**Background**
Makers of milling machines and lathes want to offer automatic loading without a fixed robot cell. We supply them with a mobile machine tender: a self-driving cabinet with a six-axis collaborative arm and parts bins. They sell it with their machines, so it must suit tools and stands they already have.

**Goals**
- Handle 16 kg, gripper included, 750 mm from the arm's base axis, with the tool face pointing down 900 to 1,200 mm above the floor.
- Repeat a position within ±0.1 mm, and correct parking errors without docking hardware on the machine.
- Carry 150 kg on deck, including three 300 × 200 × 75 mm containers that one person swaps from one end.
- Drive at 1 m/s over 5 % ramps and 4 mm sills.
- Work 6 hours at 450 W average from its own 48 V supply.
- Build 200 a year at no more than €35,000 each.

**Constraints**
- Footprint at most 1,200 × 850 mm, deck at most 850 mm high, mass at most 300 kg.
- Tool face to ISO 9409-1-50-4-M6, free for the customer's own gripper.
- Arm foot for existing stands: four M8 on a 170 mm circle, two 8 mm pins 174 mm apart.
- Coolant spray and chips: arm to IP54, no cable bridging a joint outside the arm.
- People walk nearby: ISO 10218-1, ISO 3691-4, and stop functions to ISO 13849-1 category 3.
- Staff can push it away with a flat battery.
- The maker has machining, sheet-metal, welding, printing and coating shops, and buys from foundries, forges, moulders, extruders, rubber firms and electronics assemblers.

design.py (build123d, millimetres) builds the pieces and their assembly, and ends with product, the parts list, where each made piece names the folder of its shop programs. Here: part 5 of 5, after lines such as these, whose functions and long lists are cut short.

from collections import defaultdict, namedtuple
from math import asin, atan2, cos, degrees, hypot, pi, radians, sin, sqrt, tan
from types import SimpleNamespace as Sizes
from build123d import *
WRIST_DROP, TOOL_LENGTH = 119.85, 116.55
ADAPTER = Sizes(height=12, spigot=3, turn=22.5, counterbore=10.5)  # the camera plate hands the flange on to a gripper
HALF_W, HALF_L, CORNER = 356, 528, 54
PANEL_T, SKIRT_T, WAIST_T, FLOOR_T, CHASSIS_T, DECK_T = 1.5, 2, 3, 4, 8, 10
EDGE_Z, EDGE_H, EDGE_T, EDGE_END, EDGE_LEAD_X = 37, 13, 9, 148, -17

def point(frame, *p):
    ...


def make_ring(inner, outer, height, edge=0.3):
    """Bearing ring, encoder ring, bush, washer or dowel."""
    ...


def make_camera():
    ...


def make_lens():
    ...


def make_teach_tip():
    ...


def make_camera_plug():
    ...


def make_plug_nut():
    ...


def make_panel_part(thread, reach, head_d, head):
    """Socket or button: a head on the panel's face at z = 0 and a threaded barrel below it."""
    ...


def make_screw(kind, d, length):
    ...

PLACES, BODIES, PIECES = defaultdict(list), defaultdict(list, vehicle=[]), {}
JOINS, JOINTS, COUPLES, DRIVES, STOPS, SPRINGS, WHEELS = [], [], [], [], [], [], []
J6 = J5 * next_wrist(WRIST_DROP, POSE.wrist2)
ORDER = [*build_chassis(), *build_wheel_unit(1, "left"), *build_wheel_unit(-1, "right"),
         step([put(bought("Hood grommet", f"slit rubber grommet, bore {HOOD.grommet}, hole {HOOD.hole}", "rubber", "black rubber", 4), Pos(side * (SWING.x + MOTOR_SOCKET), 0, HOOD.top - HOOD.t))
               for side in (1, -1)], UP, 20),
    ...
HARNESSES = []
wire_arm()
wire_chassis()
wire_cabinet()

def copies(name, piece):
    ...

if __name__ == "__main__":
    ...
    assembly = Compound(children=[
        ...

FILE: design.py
        *copies("Tool socket", make_panel_part(8, 6, 10, 8)),  # Tool socket
        *copies("Camera data socket", make_panel_part(8, 6, 10, 8)),  # Camera data socket
        *copies("Camera power socket", make_panel_part(8, 6, 10, 8)),  # Camera power socket
        *copies("Camera", make_camera()),  # Camera
        *copies("Lens tube", make_lens()),  # Lens tube
        *copies("Teach tip", make_teach_tip()),  # Teach tip
        *copies("Plug nut", make_plug_nut()),  # Plug nut
        *copies("Camera plug", make_camera_plug()),  # Camera plug
        *copies("Dowel 6x12", make_ring(0, 6, 12)),  # Dowel 6x12
        *copies("Cap screw M6x30", make_screw("Cap screw", 6, 30)),  # Cap screw M6x30
        *copies("Cap screw M6x12", make_screw("Cap screw", 6, 12)),  # Cap screw M6x12
        *copies("Cap screw M8x25", make_screw("Cap screw", 8, 25)),  # Cap screw M8x25
        *copies("Button screw M6x10", make_screw("Button screw", 6, 10)),  # Button screw M6x10
        *copies("Button screw M6x12", make_screw("Button screw", 6, 12)),  # Button screw M6x12
        *copies("Button screw M4x8", make_screw("Button screw", 4, 8)),  # Button screw M4x8
        *copies("Button screw M4x10", make_screw("Button screw", 4, 10)),  # Button screw M4x10
        *copies("Button screw M3x5", make_screw("Button screw", 3, 5)),  # Button screw M3x5
        *copies("Cap screw M8x16", make_screw("Cap screw", 8, 16)),  # Cap screw M8x16

        *copies("Sunk screw M4x16", make_screw("Sunk screw", 4, 16)),  # Sunk screw M4x16
        *copies("Cap screw M5x20", make_screw("Cap screw", 5, 20)),  # Cap screw M5x20
        *copies("Cap screw M4x8", make_screw("Cap screw", 4, 8)),  # Cap screw M4x8
        *copies("Cap screw M3x12", make_screw("Cap screw", 3, 12)),  # Cap screw M3x12
        *copies("Cap screw M5x14", make_screw("Cap screw", 5, 14)),  # Cap screw M5x14
        *copies("Sunk screw M3x12", make_screw("Sunk screw", 3, 12)),  # Sunk screw M3x12
        *copies("Sunk screw M4x12", make_screw("Sunk screw", 4, 12)),  # Sunk screw M4x12
        *copies("Sunk screw M4x14", make_screw("Sunk screw", 4, 14)),  # Sunk screw M4x14
        *copies("Cap screw M4x16", make_screw("Cap screw", 4, 16)),  # Cap screw M4x16
        *copies("Cap screw M3x6", make_screw("Cap screw", 3, 6)),  # Cap screw M3x6
        *copies("Cap screw M4x12", make_screw("Cap screw", 4, 12)),  # Cap screw M4x12
        *copies("Cap screw M3x10", make_screw("Cap screw", 3, 10)),  # Cap screw M3x10
        *copies("Sunk screw M3x8", make_screw("Sunk screw", 3, 8)),  # Sunk screw M3x8
        *copies("Button screw M3x8", make_screw("Button screw", 3, 8)),  # Button screw M3x8
        *copies("Cap screw M8x40", make_screw("Cap screw", 8, 40)),  # Cap screw M8x40
        *copies("Button screw M4x12", make_screw("Button screw", 4, 12)),  # Button screw M4x12
    ])

    product = {
        "name": "Mobile cobot machine tender", "yearly": 200,
        "pieces": PIECES, "bodies": BODIES, "joins": JOINS, "joints": JOINTS, "stops": STOPS, "couples": COUPLES, "springs": SPRINGS, "drives": DRIVES,
        "tools": [{"on": "Camera plate-1", "at": point(J6, 0, 0, -TOOL_LENGTH - ADAPTER.height), "payload_kg": 16}],
        "rolls": {"along": [0, -1, 0], "wheels": WHEELS},
        "harnesses": HARNESSES, "order": ORDER,
        "carries": [{"on": ["Deck-1"], "newtons": 1500}],
        "show": [{"move": {"roll": 400}, "seconds": 1.5},
                 {"move": {"base": -10, "shoulder": -20, "elbow": 30, "wrist 1": 10, "wrist 2": 25, "wrist 3": 30}, "seconds": 1},
                 {"move": {"base": -95, "shoulder": 25, "elbow": -15, "wrist 1": 103, "wrist 2": 21, "wrist 3": -180}, "seconds": 1.8},
                 {"move": {"base": -65, "wrist 3": 180}, "seconds": 2.2},
                 {"move": {"base": 0, "shoulder": 0, "elbow": 0, "wrist 1": 0, "wrist 2": 0, "wrist 3": 0}, "seconds": 1.6},
                 {"move": {"roll": 0}, "seconds": 1.2}],
        "spec": {"size": [None, 2 * (HALF_L + SKIRT_T + EDGE_T), None], "volts": 48, "watts": 450, "run_hours": 6, "mates": [["Tool flange-1", "PCD 50"], ["Foot-1", "PCD 170"]],
                 "grams": 250000},  # the arm weighs 33 kg; the vehicle's mass is an estimate
    }
